# Rolling ladder for high shelves

**Who needs it.** Warehouse pickers who take cartons from shelves out of reach, one person at a time. They need a free-standing ladder on wheels with steps, handrails and a platform. Accidents happen when such a ladder rolls under someone.

## Goals
- Platform 1.35 to 1.7 m above the floor, at least 450 mm deep; all steps at least 500 mm wide.
- It can't be climbed while free to roll. Stepping on must itself make it stand firm, with nothing to remember: 250 N anywhere on the first step is enough.
- One foot makes it ready to roll, with no more than 350 N. No lifting by hand.

## Loads and duty
- Rated load 1,560 N (350 lb class).
- No lasting bend at 1.5 times that, even on one 100 x 100 mm patch.
- No collapse at four times.
- Handrails take 300 N in any direction.
- 50 moves a day for ten years.

## Rules for this class
- Equal rises, at most 254 mm; steps at least 177.8 mm deep.
- Slope at most 60 degrees.
- Handrail 750 to 940 mm above the front edge of steps and platform.

## Size and surroundings
- At most 1,000 mm wide and 2,100 mm long, for our aisles.
- At most 90 kg.
- Dry indoor concrete, with door strips up to 10 mm high.

## Business
- 1,000 a year.
- Factory cost at most €400.
- Shipped in parts and bolted together with hand tools.

The designer's answer:

## Where the climber's weight hurts most

The rated 1,560 N becomes 2,340 N at 1.5 times and 6,240 N at four times. It is worst in three places: mid-flight for the side frames, on one foot for a tread's top, and at the platform's back edge for the rear wheels and the lock. I also allow for a 700 N stamp on whatever the foot works.

## Six rises at 50 degrees

Five rises of 254 mm reach only 1,270 mm. Six reach 1,524 mm. At 50 degrees each step runs back 213 mm, and the ladder is 1,840 mm long.

| Choice | Alternative | Why it loses |
|---|---|---|
| 50 degree slope | 40 degrees | run 303 mm, so 5 x 90 mm longer: about 2,290 mm, over the limit |
| | 60 degrees | run 147 mm, so each 178 mm tread hides 31 mm of the one below |
| Casters lowered by a pedal, released by the first step | braked casters | someone must remember the brake |
| | sprung casters that sink under the climber | see below |
| | rear wheels only, front lifted by hand | about 345 N held all the way |
| Two members a side | one 25.4 mm tube | bends at four times the load |
| Steel | aluminium | dearer metal, and 90 kg doesn't call for it |

Sprung casters fail at the platform's back edge. About 384 N of the empty ladder rests at the front pivot, and a climber there adds only 1,560 x 33 / 1,482 = 35 N. Springs that hold the feet 14 mm up, and are stiffer than 35 / 14 = 2.5 N/mm, would lift the feet again under him. Softer ones would sag more than 154 mm.

## A first step that drops the ladder

Two pedals, two casters and two notched plates sit on one tube that turns in the front frame. A foot on either pedal forces the casters down and tips the ladder back about its rear axle by half a degree, which lifts the feet 14 mm. With the caster 82 mm ahead of the pivot and the toe 205 mm, this takes 384 x 82 / (205 - 82) = 256 N. I allow 315 N with friction.

At the end of the stroke two springs pull a pair of rollers into the notches. The rollers sit on a catch under the first tread, which hinges at its back, and the catch raises the tread's nose by 213 x sin 3° = 11 mm. The ladder's weight holds the rollers in, because each notch face is undercut by 1 degree.

A foot turns the tread down 3 degrees until it lies on the front cross tube, which then carries the climber together with the hinge. The rollers, 171 mm from the hinge, move 9 mm. That takes them past a 2 mm land and nearly round a 3 mm lip; the ladder's weight does the rest. The springs resist with about 6.5 N m (estimate): 31 N at the nose, about 185 N at the rear edge, 35 mm from the hinge.

The rollers are bought cam followers with needle bearings, since the duty comes to some 125,000 releases.

## Side frames that share the bending

Each front leg, flight and platform edge is one bent tube, 25.4 mm square with a 2.1 mm wall (section modulus about 1,315 mm³). A climber mid-flight puts 780 N x 1,573 / 4 = 307 N m into each side. Alone, the tube would see 233 MPa, and 350 at 1.5 times, against 355 for S355. At four times it would fail. So a 25.4 x 6.35 mm flat bar runs parallel to it, 129 mm behind, and the treads tie the two together. Under the platform a 3 mm corner plate doubles the tube.

The treads are lipped channels, 177.8 mm deep with 32 mm flanges. As a beam one sees about 61 MPa at the rated load. The load on one patch sets the sheet for them and the platform panels: at 1.5 times, a top of 2.28 mm would reach an estimated 410 MPa between holes and dents, over the 355 of S355. At 2.66 mm it sees 410 x (2.28 / 2.66)² = 301 MPa.

## Rear wheels behind the deck

The rear legs lean 2 degrees, which puts the axle 33 mm behind the platform's edge, so the climber's weight always presses the front feet down. The wheels stand outside the frame for a wide base; the ladder is then 876 mm wide. A climber at one end of the platform puts about 1,600 N on one wheel, which is rated at 200 kg. One diagonal, at 27 degrees to the leg, keeps the rear frame from racking.

## Rails that bolt on

Each rail follows the flight 762 mm above it. A strut meets its slope 744 mm below the upper bend, in a length of 1,734 mm. Its foot forks the front leg, and a bar ties the two rails together at the back.

## Pieces and processes at 1,000 a year

The cost aim rules out dedicated press tools for the treads, so they use stock turret and brake tools.

| Pieces | Material | Process and what it asks |
|---|---|---|
| Stringers, handrails | S355 square tube | rotary-draw bending: one 88.9 mm radius, holes away from bends |
| Rear legs, struts, cross tube, catch tube, top bar, second stringers, base supports | S355 stock | saw and drill jig: inch sizes |
| Diagonal, axle tube, pivot tube | S235 tube | saw; notch for the diagonal |
| Treads, platform panels | S355 sheet, 2.66 mm | turret punch, press brake: holes clear of bends |
| Corner plates, pedals, notched plates, top tabs | S355 plate | laser: few thicknesses |
| Side, foot and post plates, lugs, links, roller arms, end plates | S235 plate | laser; arms reamed after welding |
| Saddles; foot cheeks | S355; S235 | laser, then U die; laser, then shallow bends |
| Axle, pivot shaft, hinge bushes, bar ends | S235 bar | saw and drill, or lathe |
| Springs; foot caps | spring steel; natural rubber | coiling; moulding |

Weldments are MIG welded in jigs and powder coated. Loose shafts, bushes and springs are zinc plated. Wheels, casters, cam followers, tube plugs, pins and fasteners are bought.

## Lock first, rails last

1. Hang the first tread and its catch between the side plates on two bushes.
2. Fit the caster bracket and its shaft, then rollers, springs and casters.
3. Press in the plugs and press on the caps.
4. Bolt on the rear frame finger tight, then the base supports.
5. Slide in the axle; fit and pin the wheels. The ladder now stands by itself.
6. Bolt on the rails and the top bar, tighten everything and try the lock.

## Check against the brief

| Target | Verdict |
|---|---|
| Platform 1.35 to 1.7 m high, 450 mm deep | met: 1,524 and 533 mm |
| Steps 500 mm wide | met: 582 mm at the narrowest, the first |
| Rises, step depth, slope | met as drawn: 254 mm and 177.8 mm, both right at the limit, so rises may only scatter down and depths up; and 50 degrees |
| Handrail 750 to 940 mm | met only as drawn: 762 mm, but 750 above the platform's nose, where the rail rounds its bend; 1 mm of play in the bolt holes can take it under, so the rail must be raised a few millimetres |
| Width, length | met: 876 and 1,840 mm |
| 90 kg | 83 kg as drawn; to be weighed again with the second step's release and any thicker flat bars or corner plates, for which together the pedal force leaves about 4 |
| No lasting bend at 1.5 times | met by estimate in a tread's top: 301 MPa with the load on one patch, under 355; to be tested that way. Not shown for the side frames: a patch at a tread's end puts 2,340 x 548 / 598 = 2,144 N on one side, so 843 N m mid-flight, against 460 when centred. Flight and platform edge have to be worked out for this, and the flat bar or corner plate thickened if they pass 355 MPa |
| No collapse at four times | to be tested, once the side frames are worked out for it too; the tube under the platform may take a set |
| 300 N on a handrail | to be tested |
| Ready to roll with 350 N | to be tested; about 315 N as drawn, with the toe within 25 mm of the pedal's tip; the second step's release and any thicker flat bars or corner plates will add up to about 9.81 x 315 / 384 = 8 N for each kilogram, so the 35 N left allow them about 4 kg together |
| Can't be climbed while free to roll | met by way of the first step; missed if someone skips it and steps straight up 508 mm, as the lock then stays shut. The second tread must hinge and work the catch too; its linkage, and a new tie for the side frames there, have to be worked out and will add mass and cost |
| Stands firm at 250 N on the first step | to be tested, with the casters trailing each way; the free rear wheels leave all the grip to the front feet, and will need brakes that the lock works if those slip |
| 10 mm door strips | feet clear by nearly 14 mm: met; whether the lock holds over them: to be tested |
| 50 moves a day, ten years | to be tested; the notch lips aren't hardened, and call for a harder steel if they wear |
| Dry indoor use | met by coating and plating; the frame tubes aren't sealed |
| Hand tools | met: bolts, screws and split pins |
| €400 | not costed; steel, stock tools and bought wheels serve it, but parts, welding and coating must be priced before release |

These weak spots are still open:

- The short land eases release, but a hard knock while rolling may drop the ladder onto its feet. If trials show that, the land must grow.
- If a pedal jams in mid-stroke, a 700 N stamp may bend the pivot tube. It needs S355 or a larger outside diameter, sized for that stamp, as the shaft leaves no room for a thicker wall inside.
- The narrow heel of the diagonal's weld on the leg is only sealed; the sides and toe carry. Their 1.5 mm throat has yet to be worked out for racking.
- The rail's fork has 0.4 mm of room before coating, so a few will need springing on. A deeper joggle in the cheek would cure it; coated samples must settle how deep.

The model that follows doesn't have the second step's release yet. The ladder can't go on sale without it, and it is to be tested with the first step skipped.

design.py (build123d, millimetres) builds the pieces and their assembly, and ends with product, the parts list, where each made piece names the folder of its shop programs. Its other words: bodies: what moves as one, the first standing still; joins: how the copies of a body hold; joints: a tree, each at 0 in the pose drawn; after: joints that move first; holds_by: the pair that keeps a setting, or hand, or load; stops: copies that meet at the end of a range; rolls: how it runs on the floor; springs: their two ends; order: each copy with the way it comes from, and how far; show: about six seconds of the product at work; along: threaded on before the wire is fixed; carries: the load of its use; yearly: how many are made in a year; spec: the ratings, loads, sizes and flows of such a product. Part 1 of 2:

FILE: design.py
"""Six-step rolling platform ladder with a step-released caster lock, standing ready to roll."""
from math import acos, asin, atan2, cos, degrees, radians, sin, tan

from build123d import *

# Places are points of the side view of the parked ladder: (back from the front legs, up from the floor).


def polar(length, angle):
    return Vector(length, 0).rotate(Axis.Z, angle)


def heading(way):
    return degrees(atan2(way.Y, way.X))


# Stock
TUBE, WALL, TUBE_R = 25.4, 2.1, 3.2  # 1 in square and round tube
HALF = TUBE / 2
SHEET, PLATE, HEAVY = 2.66, 3.04, 6.35  # 12 gauge, 11 gauge and 1/4 in
SLEEVE_WALL = 2.8  # tubes with a shaft inside
ANGLE_WALL = 3.175  # 1 x 1 x 1/8 in angle, wall
BEND_R = 88.9
CORNER_R = 3
M8_HOLE, M10_HOLE, PIN_HOLE, VENT = 9, 10.5, 4, 4
VENT_Z = 230  # near a tube's end, where it bends least
M8_WASHER, M10_WASHER, M16_WASHER, BUSHING = 1.6, 2, 3, 3.4
M6_LOCK_WASHER, M10_LOCK_WASHER = 1.6, 2.2
PLAY, END_PLAY = 0.5, 0.9  # in cut holes and seats; at each end of what turns between the side plates

# Stair
STEPS, RISE, SLOPE = 6, 254, 50
RUN = RISE / tan(radians(SLOPE))
TREAD_W, TREAD_D, FLANGE, LIP = 598, 177.8, 32, 19  # lip
GRID, COLUMNS, ROWS = 22, 26, 7  # raised grip holes, with drain holes between them
GRIP_D, GRIP_H, DRAIN_D = 6.35, 1.2, 6.35
PANELS = 3
DECK = Vector((STEPS - 1) * RUN, STEPS * RISE)  # nose of the platform
BACK = DECK.X + PANELS * TREAD_D
INNER_X = TREAD_W / 2  # the side tubes: inner face, middle, outer face
SIDE_X, OUTER_X = INNER_X + HALF, INNER_X + TUBE
PLATE_X = INNER_X - PLATE  # inner face of the plates on them
PANEL_W = 2 * PLATE_X
CAP_W, CAP_H, CAP_FLOOR, CAP_EDGE, CAP_SQUEEZE = 38, 35, 8, 2, 1.2
PLUG_FLANGE = 4
FOOT = Vector(HALF, CAP_FLOOR + PLUG_FLANGE)
KNEE = Vector(HALF, RISE - HALF * tan(radians(45 - SLOPE / 2)))
BROW = DECK + Vector(HALF * tan(radians(SLOPE / 2)), -HALF)
STRINGER_PATH = [FOOT, KNEE, BROW, Vector(BACK, BROW.Y)]
SECOND_OFFSET, SECOND_LOW = 185, 200  # behind the noses; height of its lower end
SECOND_FOOT = Vector(SECOND_OFFSET + (SECOND_LOW - RISE) / tan(radians(SLOPE)), SECOND_LOW)
SECOND_L = (DECK.Y - TUBE - SECOND_LOW) / sin(radians(SLOPE))

# Handrails
RAIL_H, RAIL_FRONT, RAIL_LOW = 762, -43, 66
RAIL_BROW = BROW + Vector(0, RAIL_H)
POST = Vector(BACK - HALF, DECK.Y)  # foot of the rear post
RAIL_PATH = [Vector(RAIL_FRONT, RAIL_LOW),
             RAIL_BROW - polar((RAIL_BROW.X - RAIL_FRONT) / cos(radians(SLOPE)), SLOPE),
             RAIL_BROW, Vector(POST.X, RAIL_BROW.Y), POST]
SADDLE = BROW - polar(160, SLOPE)
SADDLE_L, SADDLE_H, SADDLE_W, SADDLE_R = 84, 42, TUBE + 0.8, 10
SADDLE_HOLES = [Vector(along, -HALF - M8_HOLE / 2) for along in (-30, 30)]  # the bolts lie behind the stringer and draw the legs onto it
SADDLE_BOLTS = [SADDLE + hole.rotate(Axis.Z, SLOPE) for hole in SADDLE_HOLES]
STRUT_L = RAIL_H * cos(radians(SLOPE)) - TUBE - PLATE
FOOT_BOLTS = [Vector(HALF, 86), Vector(HALF, 139)]
FOOT_PLATE_H, FOOT_PLATE_BACK, HANG_HOLE = 112, 30, Vector(-19, 122)
CHEEK_Y = (FOOT_BOLTS[0].Y + FOOT_BOLTS[1].Y) / 2  # the inner cheek is the same both ways up, so one piece serves both rails
CHEEK_H = 2 * (CHEEK_Y - RAIL_LOW)
FORK_ROOM = 0.4  # for the coats and the scatter of tube and plate; the two bolts spring the fork shut
JOGGLE, JOGGLE_ANGLE, JOGGLE_END = PLATE + FORK_ROOM, 8, -3  # the cheek steps in over the side plate
JOGGLE_START = JOGGLE_END - JOGGLE / tan(radians(JOGGLE_ANGLE))
FOOT_PLATE_FRONT = RAIL_FRONT - HALF + CORNER_R
POST_BOLTS = [POST + Vector(0, 25), POST + Vector(0, 73)]
LEG_BOLT = POST - Vector(0, 77)
CORNER_UP, CORNER_DOWN, CORNER_FLAT = 90, 93, 50
TAB_ANGLE, TAB_REACH = 55, 118  # the top bar's place, from the centre of the rail's last bend
TAB_FOOT = 48
TOP_BAR = RAIL_PATH[3] - Vector(BEND_R, BEND_R) + polar(TAB_REACH, TAB_ANGLE)
END_L, END_FLANGE, END_D, END_THREAD = 22, 4, 20.8, 10  # threaded ends of the top bar
BAR_X = SIDE_X - HEAVY / 2
BAR_L = 2 * (BAR_X - END_FLANGE)

# Rear frame and wheels
WHEEL_D, WHEEL_W, WHEEL_X, HUB_BORE = 254, 63.5, 391, 16  # stock 10 x 2-1/2 in wheel for a 5/8 in axle
AXLE_D, AXLE_L, AXLE_TUBE_D, ROD_CHAMFER = 15.875, 876, 22.225, 1
AXLE_TUBE_L = 2 * (WHEEL_X - WHEEL_W / 2 - PLAY)
AXLE_WASHER_X = WHEEL_X + WHEEL_W / 2 + PLAY
AXLE_PIN_X = AXLE_WASHER_X + M16_WASHER + PIN_HOLE / 2
LEAN = 2
LEG_SPAN = (LEG_BOLT.Y - WHEEL_D / 2) / cos(radians(LEAN))
AXLE = LEG_BOLT - polar(LEG_SPAN, 90 + LEAN)
LEG_L, COPE_START = LEG_SPAN + 20, 5  # both from the axle's centre
BRACE_D, BRACE_ANGLE, BRACE_FOOT_X = 19.05, 27, 283
BRACE_MITRE = 60  # the weld fills the last 3 degrees
BRACE_SEAT = 6  # where it is sawn, before it is notched for the axle tube
BRACE_L = ((BRACE_FOOT_X + INNER_X) / sin(radians(BRACE_ANGLE))
           - BRACE_D / 2 * (tan(radians(90 - BRACE_ANGLE)) - tan(radians(BRACE_MITRE))))
LUG_SEAT, LUG_REACH, LUG_LAP, LUG_H = AXLE + polar(54, 90 + LEAN), 38, 8, 32
BASE_FRONT, BASE_REAR = Vector(210, 113), LUG_SEAT + polar(LUG_REACH, 180 + LEAN)
BASE_SPAN, BASE_END, BASE_GAUGE = (BASE_REAR - BASE_FRONT).length, 15, 15

# Lock: the yellow tread
HINGE, TRIP = Vector(213, 240), 3  # a foot turns it down by TRIP degrees, and then it lies level
LOCK_NOSE, LOCK_FLANGE, LOCK_RIM = Vector(0, RISE), 38, 8  # as it lies under a foot
SIDE_BACK, SIDE_LOW, SIDE_LOBE = 228, 66, 36
SIDE_HOLE, SIDE_HOLE_D = Vector(48, 114), 14
SIDE_SLOT, SIDE_SLOT_L, SIDE_SLOT_W = Vector(78, 119), 28, 12
WINDOW, WINDOW_L, WINDOW_W = Vector(200, 150), 30, 23
END_GAP, WELD_ROOM = 2, 6  # beside its end plates; under them, over the cross tube's welds
END_X = PLATE_X - END_GAP  # outer face of its end plates
LOCK_W = 2 * (END_X - PLATE)
CROSS = LOCK_NOSE + Vector(HALF, -LOCK_FLANGE - HALF)  # the front cross tube, on which it lands
BUSH_D, BUSH_L, BUSH_HEAD, BUSH_BORE, BUSH_HOLE = 18, 13, 3, 10.2, 18.3  # hinge bush, bolted tight to the side plate
EYE_R = 13  # metal round a bolt hole

# Lock: the catch. It swings on the tread's hinge and carries the tread on the noses of its two links. The tread pushes
# its rollers all but clear of the notches; the ladder's weight does the rest, whichever way the casters trail.
CATCH_TUBE, CATCH, RUN_ON = Vector(150, 163), Vector(285, 85), 4  # it can run on by RUN_ON degrees
LINK_X = PLATE_X - BUSH_L + END_PLAY  # inner face of the links
LINK_EYE, LINK_RIM, NOSE_FRONT, NOSE_BACK = 17, 5, 8, 40
ROLLER_D, ROLLER_W, ROLLER_SEAT, STUD_D, STUD_PLAIN, STUD_L = 16, 11, 0.6, 6, 8, 16  # stock cam follower KR16
ARM_T = 7.94  # takes the plain part of its stud
SPRING_X, SPRING_D, SPRING_WIRE, SPRING_COILS, SPRING_FREE = 255, 18, 2, 19, 68
SPRING_SEATS = [CROSS + Vector(HALF, 0), CATCH_TUBE - Vector(HALF, 0)]
SPRING_ANGLE = heading(SPRING_SEATS[1] - SPRING_SEATS[0])
HOOK_REACH, HOOK_R, HOOK_HOLE = 15, 6.5, 5  # from the tube to the middle of a hook's wire; the lug's eye
HOOK_SEAT = 1.1  # the wire lies so far off the hole's centre, against its edge
SPRING_HOOKS = [SPRING_SEATS[0] + polar(HOOK_REACH, SPRING_ANGLE), SPRING_SEATS[1] - polar(HOOK_REACH, SPRING_ANGLE)]
SPRING_L = (SPRING_HOOKS[1] - SPRING_HOOKS[0]).length

# Lock: the caster bracket
PIVOT, SHAFT_D, SHAFT_L = Vector(150, 92), 19.05, 626
PIVOT_TUBE_L = 2 * (PLATE_X - END_PLAY)
BUSHING_X = INNER_X + PLAY
SHAFT_PIN_X = BUSHING_X + BUSHING + PIN_HOLE / 2
PEDAL_X, PEDAL_W, PEDAL_REACH, STEM_REACH = 210, 54, 230, 48
PEDAL_T = 9.53
NOTCH_X, HUB_R, RIB_REACH = 203, 22, 32
NOTCH_HOLD, HOOK_ANGLE, LIP_R = 2, 1, 3  # flat land past the roller's centre, its undercut, and the round after it
FINGER_TIP, FINGER_W = Vector(207, 254), 12
ARM_X = NOTCH_X + ROLLER_W / 2 + ROLLER_SEAT  # inner face of the roller arms
OVERTRAVEL = 2  # the pedals go down until the fingers meet the tread
CASTER_D, CASTER_W, CASTER_H, TRAIL = 76, 32, 100, 24  # stock 3 x 1-1/4 in swivel caster, M10 stem

# On its casters, the whole ladder is tipped back about the rear axle.
TIP = degrees(asin((CASTER_H + PEDAL_T / 2 - PIVOT.Y) / (AXLE.X - PIVOT.X)))
STEM = PIVOT - polar(STEM_REACH, TIP)
CASTER_AXLE = STEM + Vector(-TRAIL, CASTER_D / 2 - CASTER_H - PEDAL_T / 2).rotate(Axis.Z, TIP)
# The pedals swing up until the feet stand on the floor, and by SWING until they meet the cross tube.
# Their overtravel tips the ladder further.
CASTER_ARM, STOP_ARM = PIVOT - CASTER_AXLE, PIVOT - (CROSS - Vector(HALF - TUBE_R, HALF - TUBE_R))
PARKED = heading(CASTER_ARM) - degrees(asin((PIVOT.Y - CASTER_D / 2) / CASTER_ARM.length))
OVERTIP = OVERTRAVEL * CASTER_ARM.X / (AXLE.X - PIVOT.X)
SWING = TIP - heading(STOP_ARM) - degrees(asin((TUBE_R + PEDAL_T / 2) / STOP_ARM.length))
# The notch, about the pivot: its face presses on the roller along NOTCH_UP, and ends in the round lip.
NOTCH_UP = polar(1, heading(HINGE - CATCH) - HOOK_ANGLE)
NOTCH_OUT = NOTCH_UP.rotate(Axis.Z, -90)
NOTCH_SEAT = CATCH - PIVOT + NOTCH_UP * ROLLER_D / 2
LIP_CENTRE = NOTCH_SEAT + NOTCH_OUT * NOTCH_HOLD + NOTCH_UP * LIP_R
TRACK_R = LIP_CENTRE.length + LIP_R
# Parked, the rollers ride on that radius, and the catch has turned.
CATCH_ARM, HINGE_SPAN = CATCH - HINGE, PIVOT - HINGE
RIDE = (degrees(acos((CATCH_ARM.length ** 2 + HINGE_SPAN.length ** 2 - (TRACK_R + ROLLER_D / 2) ** 2)
                     / (2 * CATCH_ARM.length * HINGE_SPAN.length))) - CATCH_ARM.get_angle(HINGE_SPAN))
UNHOOK = 0.1  # the undercut turns the bracket down so far as the rollers leave


def raised(x, y, angle=TRIP):
    """Where a point of the level yellow tread stands when the springs have lifted it."""
    return HINGE + (Vector(x, y) - HINGE).rotate(Axis.Z, -angle)


def outline(*corners, radius=CORNER_R):
    """Adds a polygon with rounded corners to the open sketch."""
    fillet(Polygon(*corners, align=None).vertices(), radius)


def holes(diameter, *places):
    """Cuts round holes in the open sketch."""
    with Locations(*places):
        Circle(diameter / 2, mode=Mode.SUBTRACT)


def square_section():
    with BuildSketch() as section:
        RectangleRounded(TUBE, TUBE, TUBE_R)
        RectangleRounded(TUBE - 2 * WALL, TUBE - 2 * WALL, TUBE_R - WALL, mode=Mode.SUBTRACT)
    return section.sketch


def bent_tube(path, bolts):
    with BuildPart() as tube:
        with BuildLine() as centre:
            FilletPolyline(*path, radius=BEND_R)
        with BuildSketch(Plane(path[0], x_dir=(1, 0, 0), z_dir=(0, 1, 0))):
            add(square_section())
        sweep(path=centre.wire())
        with Locations(*bolts):
            Hole(M8_HOLE / 2)
    return tube.part


def square_tube(length):
    """Closed at both ends by welding, so it has a vent."""
    with BuildPart() as tube:
        with BuildSketch():
            add(square_section())
        extrude(amount=length / 2, both=True)
        with BuildSketch(Plane.XZ):
            with Locations((0, VENT_Z)):
                Circle(VENT / 2)
        extrude(amount=HALF, mode=Mode.SUBTRACT)
    return tube.part


def round_tube(diameter, wall, length):
    with BuildPart() as tube:
        with BuildSketch():
            Circle(diameter / 2)
            Circle(diameter / 2 - wall, mode=Mode.SUBTRACT)
        extrude(amount=length / 2, both=True)
    return tube.part


def pinned_rod(diameter, length, pin_x):
    with BuildPart() as rod:
        Cylinder(diameter / 2, length)
        chamfer(rod.edges().filter_by(GeomType.CIRCLE), ROD_CHAMFER)
        with BuildSketch(Plane.XZ):
            with Locations((0, -pin_x), (0, pin_x)):
                Circle(PIN_HOLE / 2)
        extrude(amount=diameter, both=True, mode=Mode.SUBTRACT)
    return rod.part


def tread(width, flange):
    """A lipped channel, with its origin in the middle of its top face."""
    with BuildPart() as step:
        with BuildSketch(Plane.YZ):
            with Locations((0, -flange / 2)):
                RectangleRounded(TREAD_D, flange, 2 * SHEET)
                RectangleRounded(TREAD_D - 2 * SHEET, flange - 2 * SHEET, SHEET, mode=Mode.SUBTRACT)
            with Locations((0, -flange)):
                Rectangle(TREAD_D - 2 * LIP, flange, mode=Mode.SUBTRACT)
        extrude(amount=width / 2, both=True)
        with BuildSketch():
            with GridLocations(GRID, GRID, COLUMNS, ROWS):
                Circle((GRIP_D + SHEET) / 2)
        extrude(amount=GRIP_H)
        with BuildSketch():
            with GridLocations(GRID, GRID, COLUMNS, ROWS):
                Circle(GRIP_D / 2)
            with GridLocations(GRID, GRID, COLUMNS - 1, ROWS - 1):
                Circle(DRAIN_D / 2)
        extrude(amount=2 * SHEET, both=True, mode=Mode.SUBTRACT)
    return step.part


# Stair frame
def make_stringer():
    return bent_tube(STRINGER_PATH, FOOT_BOLTS)


def make_second_stringer():
    mitre = HALF / tan(radians(SLOPE))
    with BuildPart() as bar:
        with BuildSketch():
            Polygon((0, -HALF), (SECOND_L + mitre, -HALF), (SECOND_L - mitre, HALF), (0, HALF), align=None)
        extrude(amount=HEAVY / 2, both=True)
    return bar.part


def make_tread():
    return tread(TREAD_W, FLANGE)


def make_rear_panel():
    """Three of them, between the corner plates, make the platform."""
    return tread(PANEL_W, FLANGE)


def make_cross_tube():
    return square_tube(PANEL_W)


def make_corner_plate():
    """Origin at the foot of the rear post. It runs on to the platform's nose and doubles the stringer."""
    nose, gusset = DECK.X - POST.X, HALF - TREAD_D
    with BuildPart() as plate:
        with BuildSketch():
            outline((HALF, -CORNER_DOWN), (HALF, CORNER_UP), (HALF - CORNER_FLAT, CORNER_UP), (gusset, 0), (nose, 0),
                    (nose, -FLANGE), (-HALF, -FLANGE), (-HALF, -CORNER_DOWN))
            holes(M8_HOLE, *[bolt - POST for bolt in (*POST_BOLTS, LEG_BOLT)])
        extrude(amount=PLATE / 2, both=True)
    return plate.part


def make_side_plate():
    with BuildPart() as plate:
        with BuildSketch():
            outline((0, SIDE_LOW), (PIVOT.X + SIDE_LOBE, SIDE_LOW), (SIDE_BACK, BASE_FRONT.Y - EYE_R),
                    (SIDE_BACK, RISE), (0, RISE))
            with Locations(PIVOT):
                Circle(SIDE_LOBE)
            holes(SHAFT_D + PLAY, PIVOT)
            holes(M10_HOLE, HINGE)
            holes(M8_HOLE, BASE_FRONT, *FOOT_BOLTS)
            holes(SIDE_HOLE_D, SIDE_HOLE)
            with Locations(SIDE_SLOT):
                SlotOverall(SIDE_SLOT_L, SIDE_SLOT_W, rotation=90, mode=Mode.SUBTRACT)
            with Locations(WINDOW):
                SlotOverall(WINDOW_L, WINDOW_W, mode=Mode.SUBTRACT)
        extrude(amount=PLATE / 2, both=True)
    return plate.part


def make_spring_lug():
    eye = polar(HOOK_REACH - HOOK_SEAT, SPRING_ANGLE)
    across = polar(HOOK_R, SPRING_ANGLE + 90)
    with BuildPart() as lug:
        with BuildSketch():
            with BuildLine():
                Polyline(eye + across, (0, HALF - TUBE_R), (0, TUBE_R - HALF), eye - across)
                CenterArc(eye, HOOK_R, SPRING_ANGLE - 90, 180)
            make_face()
            holes(HOOK_HOLE, eye)
        extrude(amount=PLATE / 2, both=True)
    return lug.part


def make_foot_cap():
    with BuildPart() as cap:
        with BuildSketch():
            RectangleRounded(CAP_W, CAP_W, 4)
        extrude(amount=CAP_H)
        fillet(cap.edges().filter_by(Plane.XY), CAP_EDGE)
        with BuildSketch(Plane.XY.offset(CAP_FLOOR)):
            RectangleRounded(TUBE - CAP_SQUEEZE, TUBE - CAP_SQUEEZE, TUBE_R)
        extrude(amount=CAP_H, mode=Mode.SUBTRACT)
    return cap.part


# Rear frame
def make_rear_leg():
    """Origin on the axle."""
    with BuildPart() as leg:
        with BuildSketch(Plane.YZ.offset(COPE_START)):
            add(square_section())
        extrude(amount=LEG_L - COPE_START)
        Hole(AXLE_TUBE_D / 2)
        with Locations((LEG_SPAN, 0)):
            Hole(M8_HOLE / 2)
    return leg.part


def make_axle_tube():
    return round_tube(AXLE_TUBE_D, SLEEVE_WALL, AXLE_TUBE_L)


def make_diagonal():
    """Origin on the axle; the lower end is notched to sit on the axle tube."""
    with BuildPart() as brace:
        with BuildSketch(Plane.YZ):
            Circle(BRACE_D / 2)
            Circle(BRACE_D / 2 - WALL, mode=Mode.SUBTRACT)
        extrude(amount=BRACE_L + BRACE_D)
        split(bisect_by=Plane((BRACE_SEAT, 0, 0), z_dir=polar(1, -BRACE_ANGLE)))
        split(bisect_by=Plane((BRACE_L, 0, 0), z_dir=polar(-1, BRACE_MITRE)))
        with BuildSketch(Plane((0, 0, 0), z_dir=polar(1, 90 - BRACE_ANGLE))):
            Circle(AXLE_TUBE_D / 2)
        extrude(amount=TUBE, both=True, mode=Mode.SUBTRACT)
    return brace.part


def make_base_lug():
    """Origin on the centre line of the rear leg."""
    with BuildPart() as lug:
        with BuildSketch():
            with Locations((LUG_LAP, 0)):
                RectangleRounded(LUG_LAP + LUG_REACH + EYE_R, LUG_H, CORNER_R, align=(Align.MAX, Align.CENTER))
            holes(M8_HOLE, (-LUG_REACH, 0))
        extrude(amount=PLATE / 2, both=True)
    return lug.part


def make_base_support():
    """Angle iron, with its heel on the x axis."""
    with BuildPart() as support:
        with BuildSketch(Plane.YZ):
            Rectangle(TUBE, ANGLE_WALL, align=Align.MIN)
            Rectangle(ANGLE_WALL, TUBE, align=Align.MIN)
        extrude(amount=BASE_SPAN / 2 + BASE_END, both=True)
        with Locations((-BASE_SPAN / 2, BASE_GAUGE), (BASE_SPAN / 2, BASE_GAUGE)):
            Hole(M8_HOLE / 2)
    return support.part


def make_axle():
    return pinned_rod(AXLE_D, AXLE_L, AXLE_PIN_X)


# Handrails
def make_handrail():
    return bent_tube(RAIL_PATH, POST_BOLTS)


def make_strut():
    with BuildPart() as strut:
        with BuildSketch(Plane.YZ):
            add(square_section())
        extrude(amount=STRUT_L)
    return strut.part


def make_saddle():
    """A channel along x, with its origin on the centre line of the stringer inside it."""
    with BuildPart() as saddle:
        with BuildSketch(Plane.YZ):
            with Locations((HALF - SADDLE_H, 0)):
                RectangleRounded(2 * (SADDLE_H + PLATE), SADDLE_W + 2 * PLATE, 2 * PLATE)
                RectangleRounded(2 * SADDLE_H, SADDLE_W, PLATE, mode=Mode.SUBTRACT)
            split(bisect_by=Plane.YZ.offset(HALF - SADDLE_H))
        extrude(amount=SADDLE_L / 2, both=True)
        fillet(saddle.edges().filter_by(Axis.Z).group_by(Axis.Y)[0], SADDLE_R)
        with Locations(*SADDLE_HOLES):
            Hole(M8_HOLE / 2)
        with BuildSketch(Plane.XZ):
            Circle(VENT / 2)  # vents the strut
        extrude(amount=-TUBE, mode=Mode.SUBTRACT)
    return saddle.part


def make_foot_plate():
    top = RAIL_LOW + FOOT_PLATE_H
    with BuildPart() as plate:
        with BuildSketch():
            outline((FOOT_PLATE_FRONT, RAIL_LOW), (FOOT_PLATE_BACK, RAIL_LOW), (FOOT_PLATE_BACK, top), (FOOT_PLATE_FRONT, top))
            holes(M8_HOLE, HANG_HOLE, *FOOT_BOLTS)
        extrude(amount=PLATE / 2, both=True)
    return plate.part

def make_foot_cheek():
    """With the foot plate it forks the front leg and the side plate; origin level with the middle of the two bolts."""
    with BuildPart() as cheek:
        with BuildSketch(Plane.XZ):
            with BuildLine():
                FilletPolyline((FOOT_PLATE_FRONT, 0), (JOGGLE_START, 0), (JOGGLE_END, JOGGLE), (FOOT_PLATE_BACK, JOGGLE), radius=1.5 * PLATE)
            trace(line_width=PLATE)
        extrude(amount=CHEEK_H / 2, both=True)
        upright_edges = cheek.edges().filter_by(Axis.Z).group_by(Axis.X)
        fillet(upright_edges[0] + upright_edges[-1], CORNER_R)
        with Locations(*[bolt - Vector(0, CHEEK_Y) for bolt in FOOT_BOLTS],
                       Pos((JOGGLE_START + JOGGLE_END) / 2, 0, JOGGLE / 2) * Rot(Y=-JOGGLE_ANGLE)):
            Hole(M8_HOLE / 2)
    return cheek.part

def make_post_plate():
    """A bolted strap from the rear leg to the rear post; origin at the foot of the post."""
    with BuildPart() as plate:
        with BuildSketch():
            outline((-HALF, -CORNER_DOWN), (HALF, -CORNER_DOWN), (HALF, CORNER_UP), (HALF - CORNER_FLAT, CORNER_UP),
                    (HALF - CORNER_FLAT, HALF), (-HALF, HALF))
            holes(M8_HOLE, *[bolt - POST for bolt in (*POST_BOLTS, LEG_BOLT)])
        extrude(amount=PLATE / 2, both=True)
    return plate.part


def make_top_tab():
    """Origin on the top bar; its foot fits the outside of the rail's bend."""
    with BuildPart() as tab:
        with BuildSketch():
            Circle(HALF)
            Polygon((0, -HALF), (0, HALF), (-HALF, TAB_FOOT / 2), (-TUBE, TAB_FOOT / 2), (-TUBE, -TAB_FOOT / 2), (-HALF, -TAB_FOOT / 2), align=None)
            holes(2 * BEND_R + TUBE, (-TAB_REACH, 0))
            holes(M10_HOLE, (0, 0))
        extrude(amount=HEAVY / 2, both=True)
    return tab.part


def make_top_bar():
    return round_tube(TUBE, WALL, BAR_L)


def make_bar_end():
    """Outer face on z = 0, tapped M10 right through."""
    with BuildPart() as end:
        with BuildSketch(Plane.XZ):
            Polygon((0, 0), (0, -END_L), (END_D / 2 - 1, -END_L), (END_D / 2, 1 - END_L), (END_D / 2, -END_FLANGE),
                    (HALF, -END_FLANGE), (HALF, 0), align=None)
        revolve(axis=Axis.Z)
        Hole(END_THREAD / 2)
    return end.part


# Yellow tread
def make_lock_tread():
    return tread(LOCK_W, LOCK_FLANGE)


def make_end_plate():
    top, under = LOCK_NOSE.Y + LOCK_RIM, LOCK_NOSE.Y - LOCK_FLANGE + WELD_ROOM
    with BuildPart() as plate:
        with BuildSketch():
            outline(raised(LOCK_NOSE.X, under), raised(SIDE_BACK, under), raised(SIDE_BACK, top), raised(LOCK_NOSE.X, top))
            holes(BUSH_HOLE, HINGE)
        extrude(amount=PLATE / 2, both=True)
    return plate.part


def make_hinge_bush():
    """The end that bears on the side plate is on z = 0."""
    with BuildPart() as bush:
        with BuildSketch():
            Circle(BUSH_D / 2)
        extrude(amount=-BUSH_L)
        with BuildSketch(Plane.XY.offset(-BUSH_L)):
            Circle(HALF)
        extrude(amount=-BUSH_HEAD)
        Hole(BUSH_BORE / 2)
    return bush.part


# Catch
def make_catch_link():
    """Its nose lies inside the yellow tread: it bears under the top, and meets the front lip when the catch has run on."""
    ceiling, under = LOCK_NOSE.Y - SHEET, LOCK_NOSE.Y - LOCK_FLANGE
    seat = HALF + LINK_RIM
    with BuildPart() as link:
        with BuildSketch():
            outline(raised(NOSE_FRONT, ceiling), raised(NOSE_FRONT, under + SHEET, TRIP + RUN_ON),
                    raised(NOSE_BACK, under + SHEET, TRIP + RUN_ON), CATCH_TUBE + Vector(-seat, -seat), CATCH_TUBE + Vector(seat, -seat),
                    HINGE + polar(LINK_EYE, -30), HINGE + polar(LINK_EYE, 150), raised(TREAD_D + LINK_RIM, under - LINK_RIM),
                    raised(CATCH_TUBE.X - 2 * seat, under - LINK_RIM), raised(NOSE_BACK, ceiling))
            with Locations(HINGE):
                Circle(LINK_EYE)
            holes(BUSH_HOLE, HINGE)
        extrude(amount=PLATE / 2, both=True)
    return link.part


def make_catch_tube():
    return square_tube(2 * LINK_X)


def make_roller_arm():
    """Origin in the middle of the catch tube, whose back and underside it fits; the eye is reamed for a KR16 stud."""
    eye = CATCH - CATCH_TUBE
    across = polar(EYE_R, heading(eye) + 90)
    with BuildPart() as arm:
        with BuildSketch():
            with BuildLine():
                Polyline(eye + across, (TUBE, HALF - TUBE_R), (HALF, HALF - TUBE_R), (HALF, -HALF),
                         (TUBE_R - HALF, -HALF), (TUBE_R - HALF, -TUBE), eye - across)
                CenterArc(eye, EYE_R, heading(eye) - 90, 180)
            make_face()
            holes(STUD_D, eye)
        extrude(amount=ARM_T / 2, both=True)
    return arm.part


def make_spring():
    with BuildPart() as spring:
        with BuildSketch():
            Circle(SPRING_D / 2)
            Circle(SPRING_D / 2 - SPRING_WIRE, mode=Mode.SUBTRACT)
        extrude(amount=SPRING_L)
    return spring.part


# Caster bracket
def make_pivot_tube():
    return round_tube(TUBE, SLEEVE_WALL, PIVOT_TUBE_L)


def make_pivot_shaft():
    return pinned_rod(SHAFT_D, SHAFT_L, SHAFT_PIN_X)


def make_pedal():
    """Origin on the pivot, nose toward -y."""
    with BuildPart() as pedal:
        with BuildSketch():
            with Locations((0, PEDAL_W / 2 - PEDAL_REACH)):
                Circle(PEDAL_W / 2)
                Rectangle(PEDAL_W, PEDAL_REACH - PEDAL_W / 2 - HALF, align=(Align.CENTER, Align.MIN))
            holes(M10_HOLE, (0, -STEM_REACH))
        extrude(amount=PEDAL_T / 2, both=True)
    return pedal.part


def make_notched_plate():
    """Origin on the pivot. The notch's root stops the roller; above the lip runs the track on which it rides when parked."""
    edge, root = NOTCH_SEAT + NOTCH_OUT * NOTCH_HOLD, NOTCH_SEAT - NOTCH_OUT * ROLLER_D / 2
    lip = polar(TRACK_R, heading(LIP_CENTRE))
    crest = lip.rotate(Axis.Z, SWING + 3)
    stop = (Vector(LOCK_NOSE.X + TREAD_D, HINGE.Y) - PIVOT).rotate(Axis.Z, -OVERTRAVEL)
    tip = FINGER_TIP - PIVOT
    toe, heel = [Vector(-reach, PEDAL_T / 2).rotate(Axis.Z, TIP) for reach in (RIB_REACH, HALF - 3)]
    with BuildPart() as plate:
        with BuildSketch() as profile:
            with BuildLine():
                Polyline(crest, tip, tip - Vector(FINGER_W, 0), stop, (stop.X, 2 * HUB_R), toe + Vector(0, 8),
                         toe, heel, (0, -HUB_R), root - NOTCH_UP * (ROLLER_D / 2 + 6), root, edge)
                RadiusArc(edge, lip, -LIP_R)
                RadiusArc(lip, crest, -TRACK_R)
            make_face()
            fillet([*profile.vertices().group_by(Axis.Y)[-1], profile.vertices().sort_by_distance(root)[0]], CORNER_R)
            holes(TUBE + PLAY / 2, (0, 0))
        extrude(amount=HEAVY / 2, both=True)
    return plate.part


# Bought parts
def make_bolt(diameter, length, flats, head):
    with BuildPart() as bolt:
        with BuildSketch():
            RegularPolygon(flats / 2, 6, major_radius=False)
        extrude(amount=head)
        Cylinder(diameter / 2, length, align=(Align.CENTER, Align.CENTER, Align.MAX))
    return bolt.part


def make_lock_nut(diameter, flats, hexagon, height):
    with BuildPart() as nut:
        with BuildSketch():
            RegularPolygon(flats / 2, 6, major_radius=False)
        extrude(amount=hexagon)
        Cylinder(0.45 * flats, height, align=(Align.CENTER, Align.CENTER, Align.MIN))
        Hole(diameter / 2)
    return nut.part


def make_nut(diameter, flats, height):
    with BuildPart() as nut:
        with BuildSketch():
            RegularPolygon(flats / 2, 6, major_radius=False)
        extrude(amount=height)
        Hole(diameter / 2)
    return nut.part


def make_washer(bore, outside, thickness):
    with BuildPart() as washer:
        Cylinder(outside / 2, thickness, align=(Align.CENTER, Align.CENTER, Align.MIN))
        Hole(bore / 2)
    return washer.part


def make_roller():
    with BuildPart() as ring:
        Cylinder(ROLLER_D / 2, ROLLER_W)
        chamfer(ring.edges().filter_by(GeomType.CIRCLE), 0.3)
        Hole(5.02)
    return ring.part


def make_roller_stud():
    """Origin on the face that bears on the arm, thread toward -z."""
    shank, web, head = STUD_D / 2, ROLLER_SEAT - 0.05, ROLLER_W + 2 * ROLLER_SEAT
    with BuildPart() as stud:
        with BuildSketch(Plane.XZ):
            Polygon((0, -STUD_L), (shank, -STUD_L), (shank, 0), (6.25, 0), (6.25, web), (5, web), (5, head - web),
                    (6.25, head - web), (6.25, head), (0, head), align=None)
        revolve(axis=Axis.Z)
        with BuildSketch(Plane.XY.offset(head)):
            RegularPolygon(2, 6, major_radius=False)
        extrude(amount=-4, mode=Mode.SUBTRACT)
    return stud.part


def make_split_pin(shaft):
    """Along y through a shaft at the origin, eye up and legs bent round the shaft."""
    eye = (0, shaft / 2 + 3.3)
    with BuildPart() as pin:
        with BuildSketch():
            Circle(shaft / 2 + 1.85)
            Circle(shaft / 2, mode=Mode.SUBTRACT)
            split(bisect_by=Plane.XZ.offset(shaft / 4))
            with Locations(eye):
                Circle(3.7)
            holes(3.8, eye)
        extrude(amount=1.5, both=True)
        with BuildSketch(Plane.XZ):
            Circle(1.85)
        extrude(amount=shaft / 2 + 1, both=True)
    return pin.part


def make_tube_plug():
    # Its oversize ribs are drawn as they lie, squeezed in the tube
    bore = TUBE - 2 * WALL
    with BuildPart() as plug:
        with BuildSketch():
            RectangleRounded(TUBE, TUBE, TUBE_R)
        extrude(amount=-PLUG_FLANGE)
        with BuildSketch():
            RectangleRounded(bore - 3, bore - 3, 1)
        extrude(amount=14)
        with BuildSketch(*[Plane.XY.offset(z) for z in (3, 7, 11)]):
            RectangleRounded(bore + 0.04, bore + 0.04, TUBE_R - WALL)
        extrude(amount=1.2)
    return plug.part


def make_wheel():
    tyre, side = WHEEL_D / 2, WHEEL_W / 2
    with BuildPart() as wheel:
        with BuildSketch(Plane.XZ) as section:
            Polygon((HUB_BORE / 2, 0), (tyre, 0), (tyre, side - 6), (tyre - 18, side), (86, side), (80, side - 5), (74, 12),
                    (40, 12), (24, side - 6), (17, side - 6), (17, side), (HUB_BORE / 2, side), align=None)
            fillet(section.vertices().filter_by(lambda v: v.X > 80 and v.Y > 0), 6)
            mirror(about=Plane.XZ)
        revolve(axis=Axis.Z)
    return wheel.part


def make_caster_stem():
    """Origin under the pedal."""
    with BuildPart() as stem:
        with BuildSketch():
            RegularPolygon(11, 6, major_radius=False)
        extrude(amount=-6)
        Cylinder(5, 25, align=(Align.CENTER, Align.CENTER, Align.MIN))
        Cylinder(5, 16, align=(Align.CENTER, Align.CENTER, Align.MAX))
        with Locations((0, 0, -17)):
            Cylinder(10, 2)
    return stem.part


def make_caster_fork():
    axle, inside = Vector(-TRAIL, CASTER_D / 2 - CASTER_H), CASTER_W / 2 + 1
    with BuildPart() as fork:
        with BuildSketch(Plane.YZ):
            outline((-TRAIL - 4, -18), axle + Vector(-12, -10), axle + Vector(10, -10), (24, -34), (24, -18), radius=4)
        extrude(amount=inside + 2.5, both=True)
        with Locations((0, 0, -20.5)):
            Box(2 * inside, 4 * TRAIL, CASTER_H, align=(Align.CENTER, Align.CENTER, Align.MAX), mode=Mode.SUBTRACT)
        with Locations((0, 0, -6.1)):
            Cylinder(31, 14.4, align=(Align.CENTER, Align.CENTER, Align.MAX))
        fillet(fork.edges().filter_by(GeomType.CIRCLE).sort_by(Axis.Z)[-1], 6)
        Cylinder(5.1, 16, align=(Align.CENTER, Align.CENTER, Align.MAX), mode=Mode.SUBTRACT)
        with Locations((0, 0, -17)):
            Cylinder(10.2, 2.2, mode=Mode.SUBTRACT)
        with BuildSketch(Plane.YZ):
            with Locations(axle):
                Circle(4)
        extrude(amount=inside + 9, both=True)
        with BuildSketch(Plane.YZ.offset(inside + 2.5), Plane.YZ.offset(-inside - 7.5)):
            with Locations(axle):
                RegularPolygon(6.5, 6, major_radius=False)
        extrude(amount=5)
    return fork.part


def make_caster_wheel():
    with BuildPart() as wheel:
        Cylinder(CASTER_D / 2, CASTER_W)
        fillet(wheel.edges().filter_by(GeomType.CIRCLE), 11)
        Cylinder(10, CASTER_W + 1.6)
        Hole(4.05)
    return wheel.part


def at(x, place=Vector(), turn=0):
    """Lays a piece's xy plane in the side view, x from the middle, on the ladder as it stands on its casters."""
    spot = AXLE + (place - AXLE).rotate(Axis.Z, -TIP)
    return Pos(x, spot.X, spot.Y) * Location(Plane.YZ) * Rot(Z=turn - TIP)


def upright(x, place, turn=0):
    """The same, for a piece that is drawn with z up."""
    return at(x, place, turn) * Location(Plane.YZ).inverse()


def pair(x, place=Vector(), turn=0):
    return [at(side * x, place, turn) for side in (-1, 1)]


def upright_pair(x, place, turn=0):
    return [upright(side * x, place, turn) for side in (-1, 1)]


def outward(x, *places):
    """Left and right at each place, z pointing away from the middle; a negative x turns it inward."""
    return [at(side * abs(x), place) * Rot(Y=180 * (side * x < 0)) for place in places for side in (-1, 1)]


if __name__ == "__main__":
    stringer, second, step, corner = make_stringer(), make_second_stringer(), make_tread(), make_corner_plate()
    side_plate, lug, cap, plug = make_side_plate(), make_spring_lug(), make_foot_cap(), make_tube_plug()
    leg, base_lug, support = make_rear_leg(), make_base_lug(), make_base_support()
    rail, strut, saddle, foot_plate, cheek = make_handrail(), make_strut(), make_saddle(), make_foot_plate(), make_foot_cheek()
    post_plate, tab, bar_end, end_plate, arm = make_post_plate(), make_top_tab(), make_bar_end(), make_end_plate(), make_roller_arm()
    panel, link, bush, roller, stud = make_rear_panel(), make_catch_link(), make_hinge_bush(), make_roller(), make_roller_stud()
    spring, pedal, notched = make_spring(), make_pedal(), make_notched_plate()
    wheel, stem, fork, caster_wheel = make_wheel(), make_caster_stem(), make_caster_fork(), make_caster_wheel()
    axle_pin, shaft_pin = make_split_pin(AXLE_D), make_split_pin(SHAFT_D)
    long_bolt, short_bolt, bar_bolt = make_bolt(8, 45, 13, 5.3), make_bolt(8, 20, 13, 5.3), make_bolt(10, 25, 16, 6.4)
    foot_bolt, hinge_bolt = make_bolt(8, 50, 13, 5.3), make_bolt(10, 35, 16, 6.4)
    nut, big_nut, stud_nut = make_lock_nut(8, 13, 6.8, 9.2), make_lock_nut(10, 16, 8.4, 11.4), make_nut(6, 10, 5.2)
    washer8, washer10, washer16 = make_washer(8.4, 16, M8_WASHER), make_washer(10.5, 20, M10_WASHER), make_washer(17, 30, M16_WASHER)
    bushing = make_washer(19.3, 31.75, BUSHING)
    # Split rings, drawn pressed flat
    stud_washer, bar_washer = make_washer(6.1, 11.8, M6_LOCK_WASHER), make_washer(10.2, 18.1, M10_LOCK_WASHER)
    middle = Vector(TREAD_D / 2, 0)
    noses = [Vector(i * RUN, (i + 1) * RISE) for i in range(1, STEPS - 1)]
    frame_bolts = [LEG_BOLT, *POST_BOLTS]
    base_line = at(0, (BASE_FRONT + BASE_REAR) / 2, heading(BASE_REAR - BASE_FRONT))
    tube_ends = [(FOOT, 0), (STRINGER_PATH[-1], 90), (AXLE + polar(LEG_L, 90 + LEAN), 180 + LEAN)]
    stem_seat = polar(PEDAL_T / 2, 90 + TIP)

    assembly = Compound(children=[
        *[p * stringer for p in pair(SIDE_X)],  # Stringer
        *[p * second for p in pair(INNER_X + HEAVY / 2, SECOND_FOOT, SLOPE)],  # Second stringer
        *[upright(0, nose + middle) * step for nose in noses],  # Tread
        *[upright(0, DECK + middle * (2 * i + 1)) * panel for i in range(PANELS)],  # Rear panel
        *[p * corner for p in pair(INNER_X - PLATE / 2, POST)],  # Corner plate
        *[p * side_plate for p in pair(INNER_X - PLATE / 2)],  # Side plate
        at(0, CROSS) * make_cross_tube(),  # Cross tube-1
        *[p * lug for p in pair(SPRING_X, SPRING_SEATS[0]) + pair(SPRING_X, SPRING_SEATS[1], 180)],  # Spring lug
        *[p * plug for place, turn in tube_ends for p in upright_pair(SIDE_X, place, turn)],  # Tube plug
        *[p * cap for p in upright_pair(SIDE_X, Vector(HALF, 0))],  # Foot cap
        *[p * leg for p in pair(SIDE_X, AXLE, 90 + LEAN)],  # Rear leg
        at(0, AXLE) * make_axle_tube(),  # Axle tube-1
        at(BRACE_FOOT_X, AXLE, 90 + LEAN) * Rot(X=-90) * Rot(Z=BRACE_ANGLE) * make_diagonal(),  # Diagonal-1
        *[p * base_lug for p in pair(INNER_X - PLATE / 2, LUG_SEAT, LEAN)],  # Base lug
        *[base_line * Rot(Y=turn) * Pos(0, BASE_GAUGE, PLATE_X) * Rot(X=180) * support for turn in (180, 0)],  # Base support
        at(0, AXLE) * make_axle(),  # Axle-1
        *[p * wheel for p in pair(WHEEL_X, AXLE)],  # Wheel
        *[p * rail for p in pair(SIDE_X)],  # Handrail
        *[p * strut for p in pair(SIDE_X, SADDLE + polar(HALF + PLATE, SLOPE + 90), SLOPE + 90)],  # Strut
        *[p * saddle for p in pair(SIDE_X, SADDLE, SLOPE)],  # Saddle
        *[p * foot_plate for p in pair(OUTER_X + PLATE / 2)],  # Foot plate
        *[p * Rot(X=turn) * cheek for p, turn in zip(pair(INNER_X - PLATE / 2, Vector(0, CHEEK_Y)), (0, 180))],  # Foot cheek
        *[p * post_plate for p in pair(OUTER_X + PLATE / 2, POST)],  # Post plate
        *[p * tab for p in pair(SIDE_X, TOP_BAR, TAB_ANGLE)],  # Top tab
        at(0, TOP_BAR) * make_top_bar(),  # Top bar-1
        *[p * bar_end for p in outward(BAR_X, TOP_BAR)],  # Bar end
        upright(0, raised(TREAD_D / 2, LOCK_NOSE.Y), -TRIP) * make_lock_tread(),  # Lock tread-1
        *[p * end_plate for p in pair(END_X - PLATE / 2)],  # End plate
        *[p * link for p in pair(LINK_X + PLATE / 2)],  # Catch link
        at(0, CATCH_TUBE) * make_catch_tube(),  # Catch tube-1
        *[p * arm for p in pair(ARM_X + ARM_T / 2, CATCH_TUBE)],  # Roller arm
        *[p * roller for p in pair(NOTCH_X, CATCH)],  # Roller
        *[p * stud for p in outward(-ARM_X, CATCH)],  # Roller stud
        *[p * spring for p in upright_pair(SPRING_X, SPRING_HOOKS[0], SPRING_ANGLE - 90)],  # Spring
        at(0, PIVOT) * make_pivot_tube(),  # Pivot tube-1
        at(0, PIVOT) * make_pivot_shaft(),  # Pivot shaft-1
        *[p * pedal for p in upright_pair(PEDAL_X, PIVOT, TIP)],  # Pedal
        *[p * notched for p in pair(NOTCH_X, PIVOT)],  # Notched plate
        *[p * stem for p in upright_pair(PEDAL_X, STEM - stem_seat, TIP)],  # Caster stem
        *[p * fork for p in upright_pair(PEDAL_X, STEM - stem_seat, TIP)],  # Caster fork
        *[p * caster_wheel for p in pair(PEDAL_X, CASTER_AXLE)],  # Caster wheel
        *[p * washer10 for p in upright_pair(PEDAL_X, STEM + stem_seat, TIP)],  # Stem washer
        *[p * Pos(Z=M10_WASHER) * big_nut for p in upright_pair(PEDAL_X, STEM + stem_seat, TIP)],  # Stem nut

        *[p * long_bolt for p in outward(OUTER_X + PLATE, *frame_bolts)],  # Bolt
        *[p * foot_bolt for p in outward(OUTER_X + PLATE, *FOOT_BOLTS)],  # Foot bolt
        *[p * long_bolt for p in outward(SIDE_X + SADDLE_W / 2 + PLATE, *SADDLE_BOLTS)],  # Saddle bolt
        *[p * nut for p in outward(-PLATE_X, *frame_bolts) + outward(JOGGLE - PLATE_X, *FOOT_BOLTS)
          + outward(SADDLE_W / 2 + PLATE - SIDE_X, *SADDLE_BOLTS)],  # Nut
        *[p * short_bolt for p in outward(INNER_X + M8_WASHER, BASE_FRONT, BASE_REAR)],  # Base bolt
        *[p * washer8 for p in outward(INNER_X, BASE_FRONT, BASE_REAR)],  # Base washer
        *[p * nut for p in outward(ANGLE_WALL - PLATE_X, BASE_FRONT, BASE_REAR)],  # Base nut

        *[p * bar_bolt for p in outward(BAR_X + HEAVY + M10_LOCK_WASHER, TOP_BAR)],  # Bar bolt
        *[p * bar_washer for p in outward(BAR_X + HEAVY, TOP_BAR)],  # Bar washer
        *[p * bush for p in outward(PLATE_X, HINGE)],  # Hinge bush
        *[p * hinge_bolt for p in outward(INNER_X, HINGE)],  # Hinge screw
        *[p * big_nut for p in outward(BUSH_L + BUSH_HEAD - PLATE_X, HINGE)],  # Hinge nut
        *[p * stud_washer for p in outward(ARM_X + ARM_T, CATCH)],  # Stud washer
        *[p * stud_nut for p in outward(ARM_X + ARM_T + M6_LOCK_WASHER, CATCH)],  # Stud nut
        *[p * washer16 for p in outward(AXLE_WASHER_X, AXLE)],  # Axle washer
        *[p * bushing for p in outward(BUSHING_X, PIVOT)],  # Bushing
        *[p * axle_pin for p in pair(AXLE_PIN_X, AXLE)],  # Axle pin
        *[p * shaft_pin for p in pair(SHAFT_PIN_X, PIVOT)],  # Shaft pin
    ])

BLUE, YELLOW, ZINC = "#17529a paint", "#d2b224 paint", "zinc steel"
STEEL, STRONG = "mild steel S235", "structural steel S355"
SIDES = (1, 2)  # left, right


def made(finish, material, *names):
    return {name: {"folder": name.lower().replace(" ", "_"), "material": material, "finish": finish} for name in names}


def bought(what, *names, **more):
    return {name: {"bought": what, **more} for name in names}


def thread(diameter, pitch, end, male=True, start=0):
    return [{"male": male, "d": diameter, "pitch": pitch, "from": [0, 0, start], "to": [0, 0, end]}]


def point(x, place):
    return list(at(x, place).position)


def way(angle):
    """A direction of the side view: 0 is backward, 90 up."""
    return [0, cos(radians(angle - TIP)), sin(radians(angle - TIP))]


def copies(*names, count=2):
    return [f"{name}-{n + 1}" for name in names for n in range(count)]


def welds(*seams):
    """MIG welds; a name without a number stands for the left and the right copy."""
    return [[name if "-" in name else f"{name}-{side}" for name in seam] + ["weld"] for seam in seams for side in SIDES]


def put(names, direction=None, travel=60):
    return {"put": names, "from": direction, "travel": travel} if direction else {"put": names}


def sideways(name, first=1, count=2, inward=False, travel=60):
    """Steps that bring left and right copies of a piece along x, from outside or from the middle."""
    numbers = range(first, first + count)
    return [put([f"{name}-{n}" for n in numbers[k::2]], [-side if inward else side, 0, 0], travel) for k, side in enumerate((-1, 1))]


LEFT, RIGHT, UP, DOWN, AHEAD, BEHIND = [-1, 0, 0], [1, 0, 0], way(90), way(270), way(180), way(0)
TREADS, PLATFORM = copies("Tread", count=STEPS - 2), copies("Rear panel", count=PANELS)
CATCH_LUGS = ["Spring lug-3", "Spring lug-4"]
RATED = 1560  # 350 lb
CASTER = "swivel caster 76 x 32, polyurethane, M10 x 25 stem, 110 kg"
FOLLOWER = "cam follower KR16, sealed needle bearing, 16 x 11, M6 stud"

product = {
    "name": "Six-step rolling platform ladder",
    "yearly": 1000,
    "pieces": {
        **made(BLUE, STRONG, "Stringer", "Cross tube", "Rear leg", "Handrail", "Strut", "Top tab", "Top bar", "Pedal", "Notched plate",
               "Base support", "Second stringer", "Corner plate", "Tread", "Rear panel", "Saddle", "Catch tube"),
        **made(BLUE, STEEL, "Side plate", "Spring lug", "Axle tube", "Diagonal", "Base lug", "Foot plate", "Foot cheek", "Post plate",
               "Pivot tube", "Catch link", "Roller arm"),
        **made(YELLOW, STRONG, "Lock tread"),
        **made(YELLOW, STEEL, "End plate"),
        **made(ZINC, STEEL, "Axle", "Pivot shaft", "Hinge bush"),
        **made(ZINC, "spring steel", "Spring"),
        **made("black rubber", "rubber NR", "Foot cap"),
        "Bar end": {"folder": "bar_end", "material": STEEL, "finish": BLUE, "threads": thread(10, 1.5, -END_L, male=False)},
        **bought("ISO4017 M8x45", "Bolt", "Saddle bolt"),
        **bought("ISO4017 M8x50", "Foot bolt"),
        **bought("ISO4017 M8x20", "Base bolt"),
        **bought("ISO4017 M10x25", "Bar bolt"),
        **bought("ISO4017 M10x35", "Hinge screw"),
        **bought("ISO4032 M6", "Stud nut"),
        **bought("ISO7040 M8", "Nut", "Base nut"),
        **bought("ISO7040 M10", "Stem nut", "Hinge nut"),
        **bought("ISO7089 M8", "Base washer"),
        **bought("ISO7089 M10", "Stem washer"),
        **bought("split lock washer DIN 127 B 6", "Stud washer", finish=ZINC, material="spring steel"),
        **bought("split lock washer DIN 127 B 10", "Bar washer", finish=ZINC, material="spring steel"),
        **bought("ISO7089 M16", "Axle washer"),
        **bought("machine bushing (flat washer) 3/4 x 1-1/4 in, 10 gauge", "Bushing", finish=ZINC, material="steel"),
        **bought(FOLLOWER, "Roller", finish="steel", material="bearing steel 100Cr6"),
        **bought(FOLLOWER, "Roller stud", finish="steel", material="bearing steel 100Cr6", threads=thread(STUD_D, 1, -STUD_L, start=-STUD_PLAIN)),
        **bought("split pin ISO 1234 4 x 28", "Axle pin", finish=ZINC, material="steel", set=True),
        **bought("split pin ISO 1234 4 x 32", "Shaft pin", finish=ZINC, material="steel", set=True),
        **bought("ribbed plug for 1 in square tube", "Tube plug", finish="black plastic", material="LDPE"),
        **bought("hard rubber wheel 254 x 63.5, steel hub, 16 bore, 200 kg", "Wheel", finish="black rubber", material="rubber", grams=3200),
        **bought(CASTER, "Caster stem", finish=ZINC, material="steel", threads=thread(10, 1.5, 25)),
        **bought(CASTER, "Caster fork", finish="blackened steel", material="steel", grams=280),
        **bought(CASTER, "Caster wheel", finish="#6e2422 plastic", material="polyurethane", grams=130),
    },
    "bodies": {
        "axle": ["Axle-1", *copies("Axle washer", "Axle pin")],
        "frame": [*TREADS, *PLATFORM, "Cross tube-1", "Axle tube-1", "Diagonal-1", "Top bar-1", "Pivot shaft-1",
                  *copies("Stringer", "Second stringer", "Corner plate", "Side plate", "Spring lug", "Foot cap", "Rear leg", "Base lug",
                          "Base support", "Handrail", "Strut", "Saddle", "Foot plate", "Foot cheek", "Post plate", "Top tab", "Bar end",
                          "Bar bolt", "Bar washer", "Bushing", "Shaft pin", "Hinge bush", "Hinge screw", "Hinge nut"),
                  *copies("Tube plug", "Bolt", count=6), *copies("Nut", count=14),
                  *copies("Foot bolt", "Saddle bolt", "Base bolt", "Base washer", "Base nut", count=4)],
        "lock tread": ["Lock tread-1", *copies("End plate")],
        "catch": ["Catch tube-1", *CATCH_LUGS, *copies("Catch link", "Roller arm", "Roller stud", "Stud washer", "Stud nut")],
        "bracket": ["Pivot tube-1", *copies("Pedal", "Notched plate", "Caster stem", "Stem washer", "Stem nut")],
        **{f"{name.lower()} {side}": [f"{name}-{side}"] for name in ("Roller", "Wheel", "Caster fork", "Caster wheel") for side in SIDES},
    },
    "joins": [
        *welds(*[(step, side) for step in TREADS for side in ("Stringer", "Second stringer")], *[(panel, "Corner plate") for panel in PLATFORM],
               ("Second stringer", "Stringer"), ("Second stringer", "Side plate"), ("Side plate", "Stringer"),
               ("Cross tube-1", "Side plate"), ("Spring lug", "Cross tube-1"), ("Corner plate", "Stringer"),
               ("Rear leg", "Axle tube-1"), ("Base lug", "Rear leg"),
               ("Strut", "Handrail"), ("Saddle", "Strut"), ("Foot plate", "Handrail"), ("Foot cheek", "Handrail"),
               ("Top tab", "Handrail"), ("Bar end", "Top bar-1"),
               ("End plate", "Lock tread-1"), ("Catch link", "Catch tube-1"), ("Roller arm", "Catch tube-1"),
               ("Pedal", "Pivot tube-1"), ("Notched plate", "Pivot tube-1"), ("Notched plate", "Pedal")),
        # On the leg, the diagonal's sides and toe carry, with a throat of 1.5; its narrow heel is only sealed
        ["Diagonal-1", "Rear leg-1", "weld"], ["Diagonal-1", "Axle tube-1", "weld"], *[[lug, "Catch tube-1", "weld"] for lug in CATCH_LUGS],
        *[[cap, tube, "press"] for cap, tube in zip(copies("Foot cap"), copies("Stringer"))],
        *[[f"Tube plug-{n}", tube, "press"] for n, tube in enumerate(copies("Stringer", "Stringer", "Rear leg"), 1)],
    ],
    "joints": [
        {"name": "settle", "type": "hinge", "on": "axle", "moves": "frame", "at": point(0, AXLE), "axis": RIGHT,
         "range": [-OVERTIP, TIP], "after": {"step": TRIP, "catch": RIDE - TRIP, "pedal": -PARKED}},
        {"name": "step", "type": "hinge", "on": "frame", "moves": "lock tread", "at": point(0, HINGE), "axis": RIGHT,
         "range": [0, TRIP], "after": {"pedal": UNHOOK}},
        {"name": "catch", "type": "hinge", "on": "lock tread", "moves": "catch", "at": point(0, HINGE), "axis": RIGHT,
         "range": [0, RUN_ON], "after": {"step": TRIP}},
        {"name": "pedal", "type": "hinge", "on": "frame", "moves": "bracket", "at": point(0, PIVOT), "axis": RIGHT,
         "range": [-SWING, OVERTRAVEL], "after": {"step": TRIP, "catch": RIDE - TRIP, "settle": -OVERTIP},
         "holds_by": ["Roller-1", "Notched plate-1"]},
        *[joint for side, s in zip(SIDES, (-1, 1)) for joint in (
            {"name": f"roller spin {side}", "type": "hinge", "on": "catch", "moves": f"roller {side}", "at": point(s * NOTCH_X, CATCH), "axis": RIGHT},
            {"name": f"rear roll {side}", "type": "hinge", "on": "axle", "moves": f"wheel {side}", "at": point(s * WHEEL_X, AXLE), "axis": RIGHT},
            {"name": f"swivel {side}", "type": "hinge", "on": "bracket", "moves": f"caster fork {side}",
             "at": point(s * PEDAL_X, STEM), "axis": [0, 0, 1]},
            {"name": f"caster roll {side}", "type": "hinge", "on": f"caster fork {side}", "moves": f"caster wheel {side}",
             "at": point(s * PEDAL_X, CASTER_AXLE), "axis": RIGHT})],
    ],
    "stops": [
        {"joint": "step", "at": 0, "between": ["Roller-1", "Notched plate-1"]},
        {"joint": "step", "at": TRIP, "between": ["Lock tread-1", "Cross tube-1"]},
        {"joint": "catch", "at": 0, "between": ["Catch link-1", "Lock tread-1"]},
        {"joint": "catch", "at": RUN_ON, "between": ["Catch link-1", "Lock tread-1"]},
        {"joint": "pedal", "at": -SWING, "between": ["Pedal-1", "Cross tube-1"]},
        {"joint": "pedal", "at": OVERTRAVEL, "between": ["Notched plate-1", "Lock tread-1"]},
    ],
    "springs": [{"copy": f"Spring-{side}", "from": ["frame", point(s * SPRING_X, SPRING_HOOKS[0])],
                 "to": ["catch", point(s * SPRING_X, SPRING_HOOKS[1])]} for side, s in zip(SIDES, (-1, 1))],
    "rolls": {"along": [0, 1, 0], "wheels": [[f"{joint} {side}", f"{name}-{side}"]
                                             for joint, name in (("rear roll", "Wheel"), ("caster roll", "Caster wheel")) for side in SIDES]},
    "order": [
        {"group": "stair", "steps": [
            put(["Stringer-1"]), put(["Second stringer-1"], LEFT), put(["Side plate-1", "Corner plate-1"], RIGHT),
            put(["Cross tube-1", *TREADS, *PLATFORM[::2]], RIGHT), put([PLATFORM[1]], UP), put(copies("Spring lug"), BEHIND),
            put(["Side plate-2", "Corner plate-2"], RIGHT), put(["Stringer-2"], RIGHT), put(["Second stringer-2"], RIGHT)]},
        {"group": "rear frame", "steps": [
            put(["Axle tube-1"]), put(["Rear leg-1"], UP), put(["Diagonal-1"], [0.3, *way(90 + LEAN)[1:]]), put(["Rear leg-2"], UP),
            put(copies("Base lug"), AHEAD)]},
        {"group": "coated rear frame", "steps": [put(["@rear frame"]), put(["Tube plug-5", "Tube plug-6"], way(90 + LEAN))]},
        *[{"group": f"rail {side}", "steps": [
            put([f"Handrail-{side}"]), put([f"Strut-{side}"], way(SLOPE - 90)), put([f"Saddle-{side}"], way(SLOPE - 90)),
            put([f"Foot plate-{side}"], [s, 0, 0]), put([f"Foot cheek-{side}"], [-s, 0, 0]),
            put([f"Top tab-{side}"], way(TAB_ANGLE))]} for side, s in zip(SIDES, (-1, 1))],
        {"group": "top bar", "steps": [put(["Top bar-1"]), *sideways("Bar end")]},
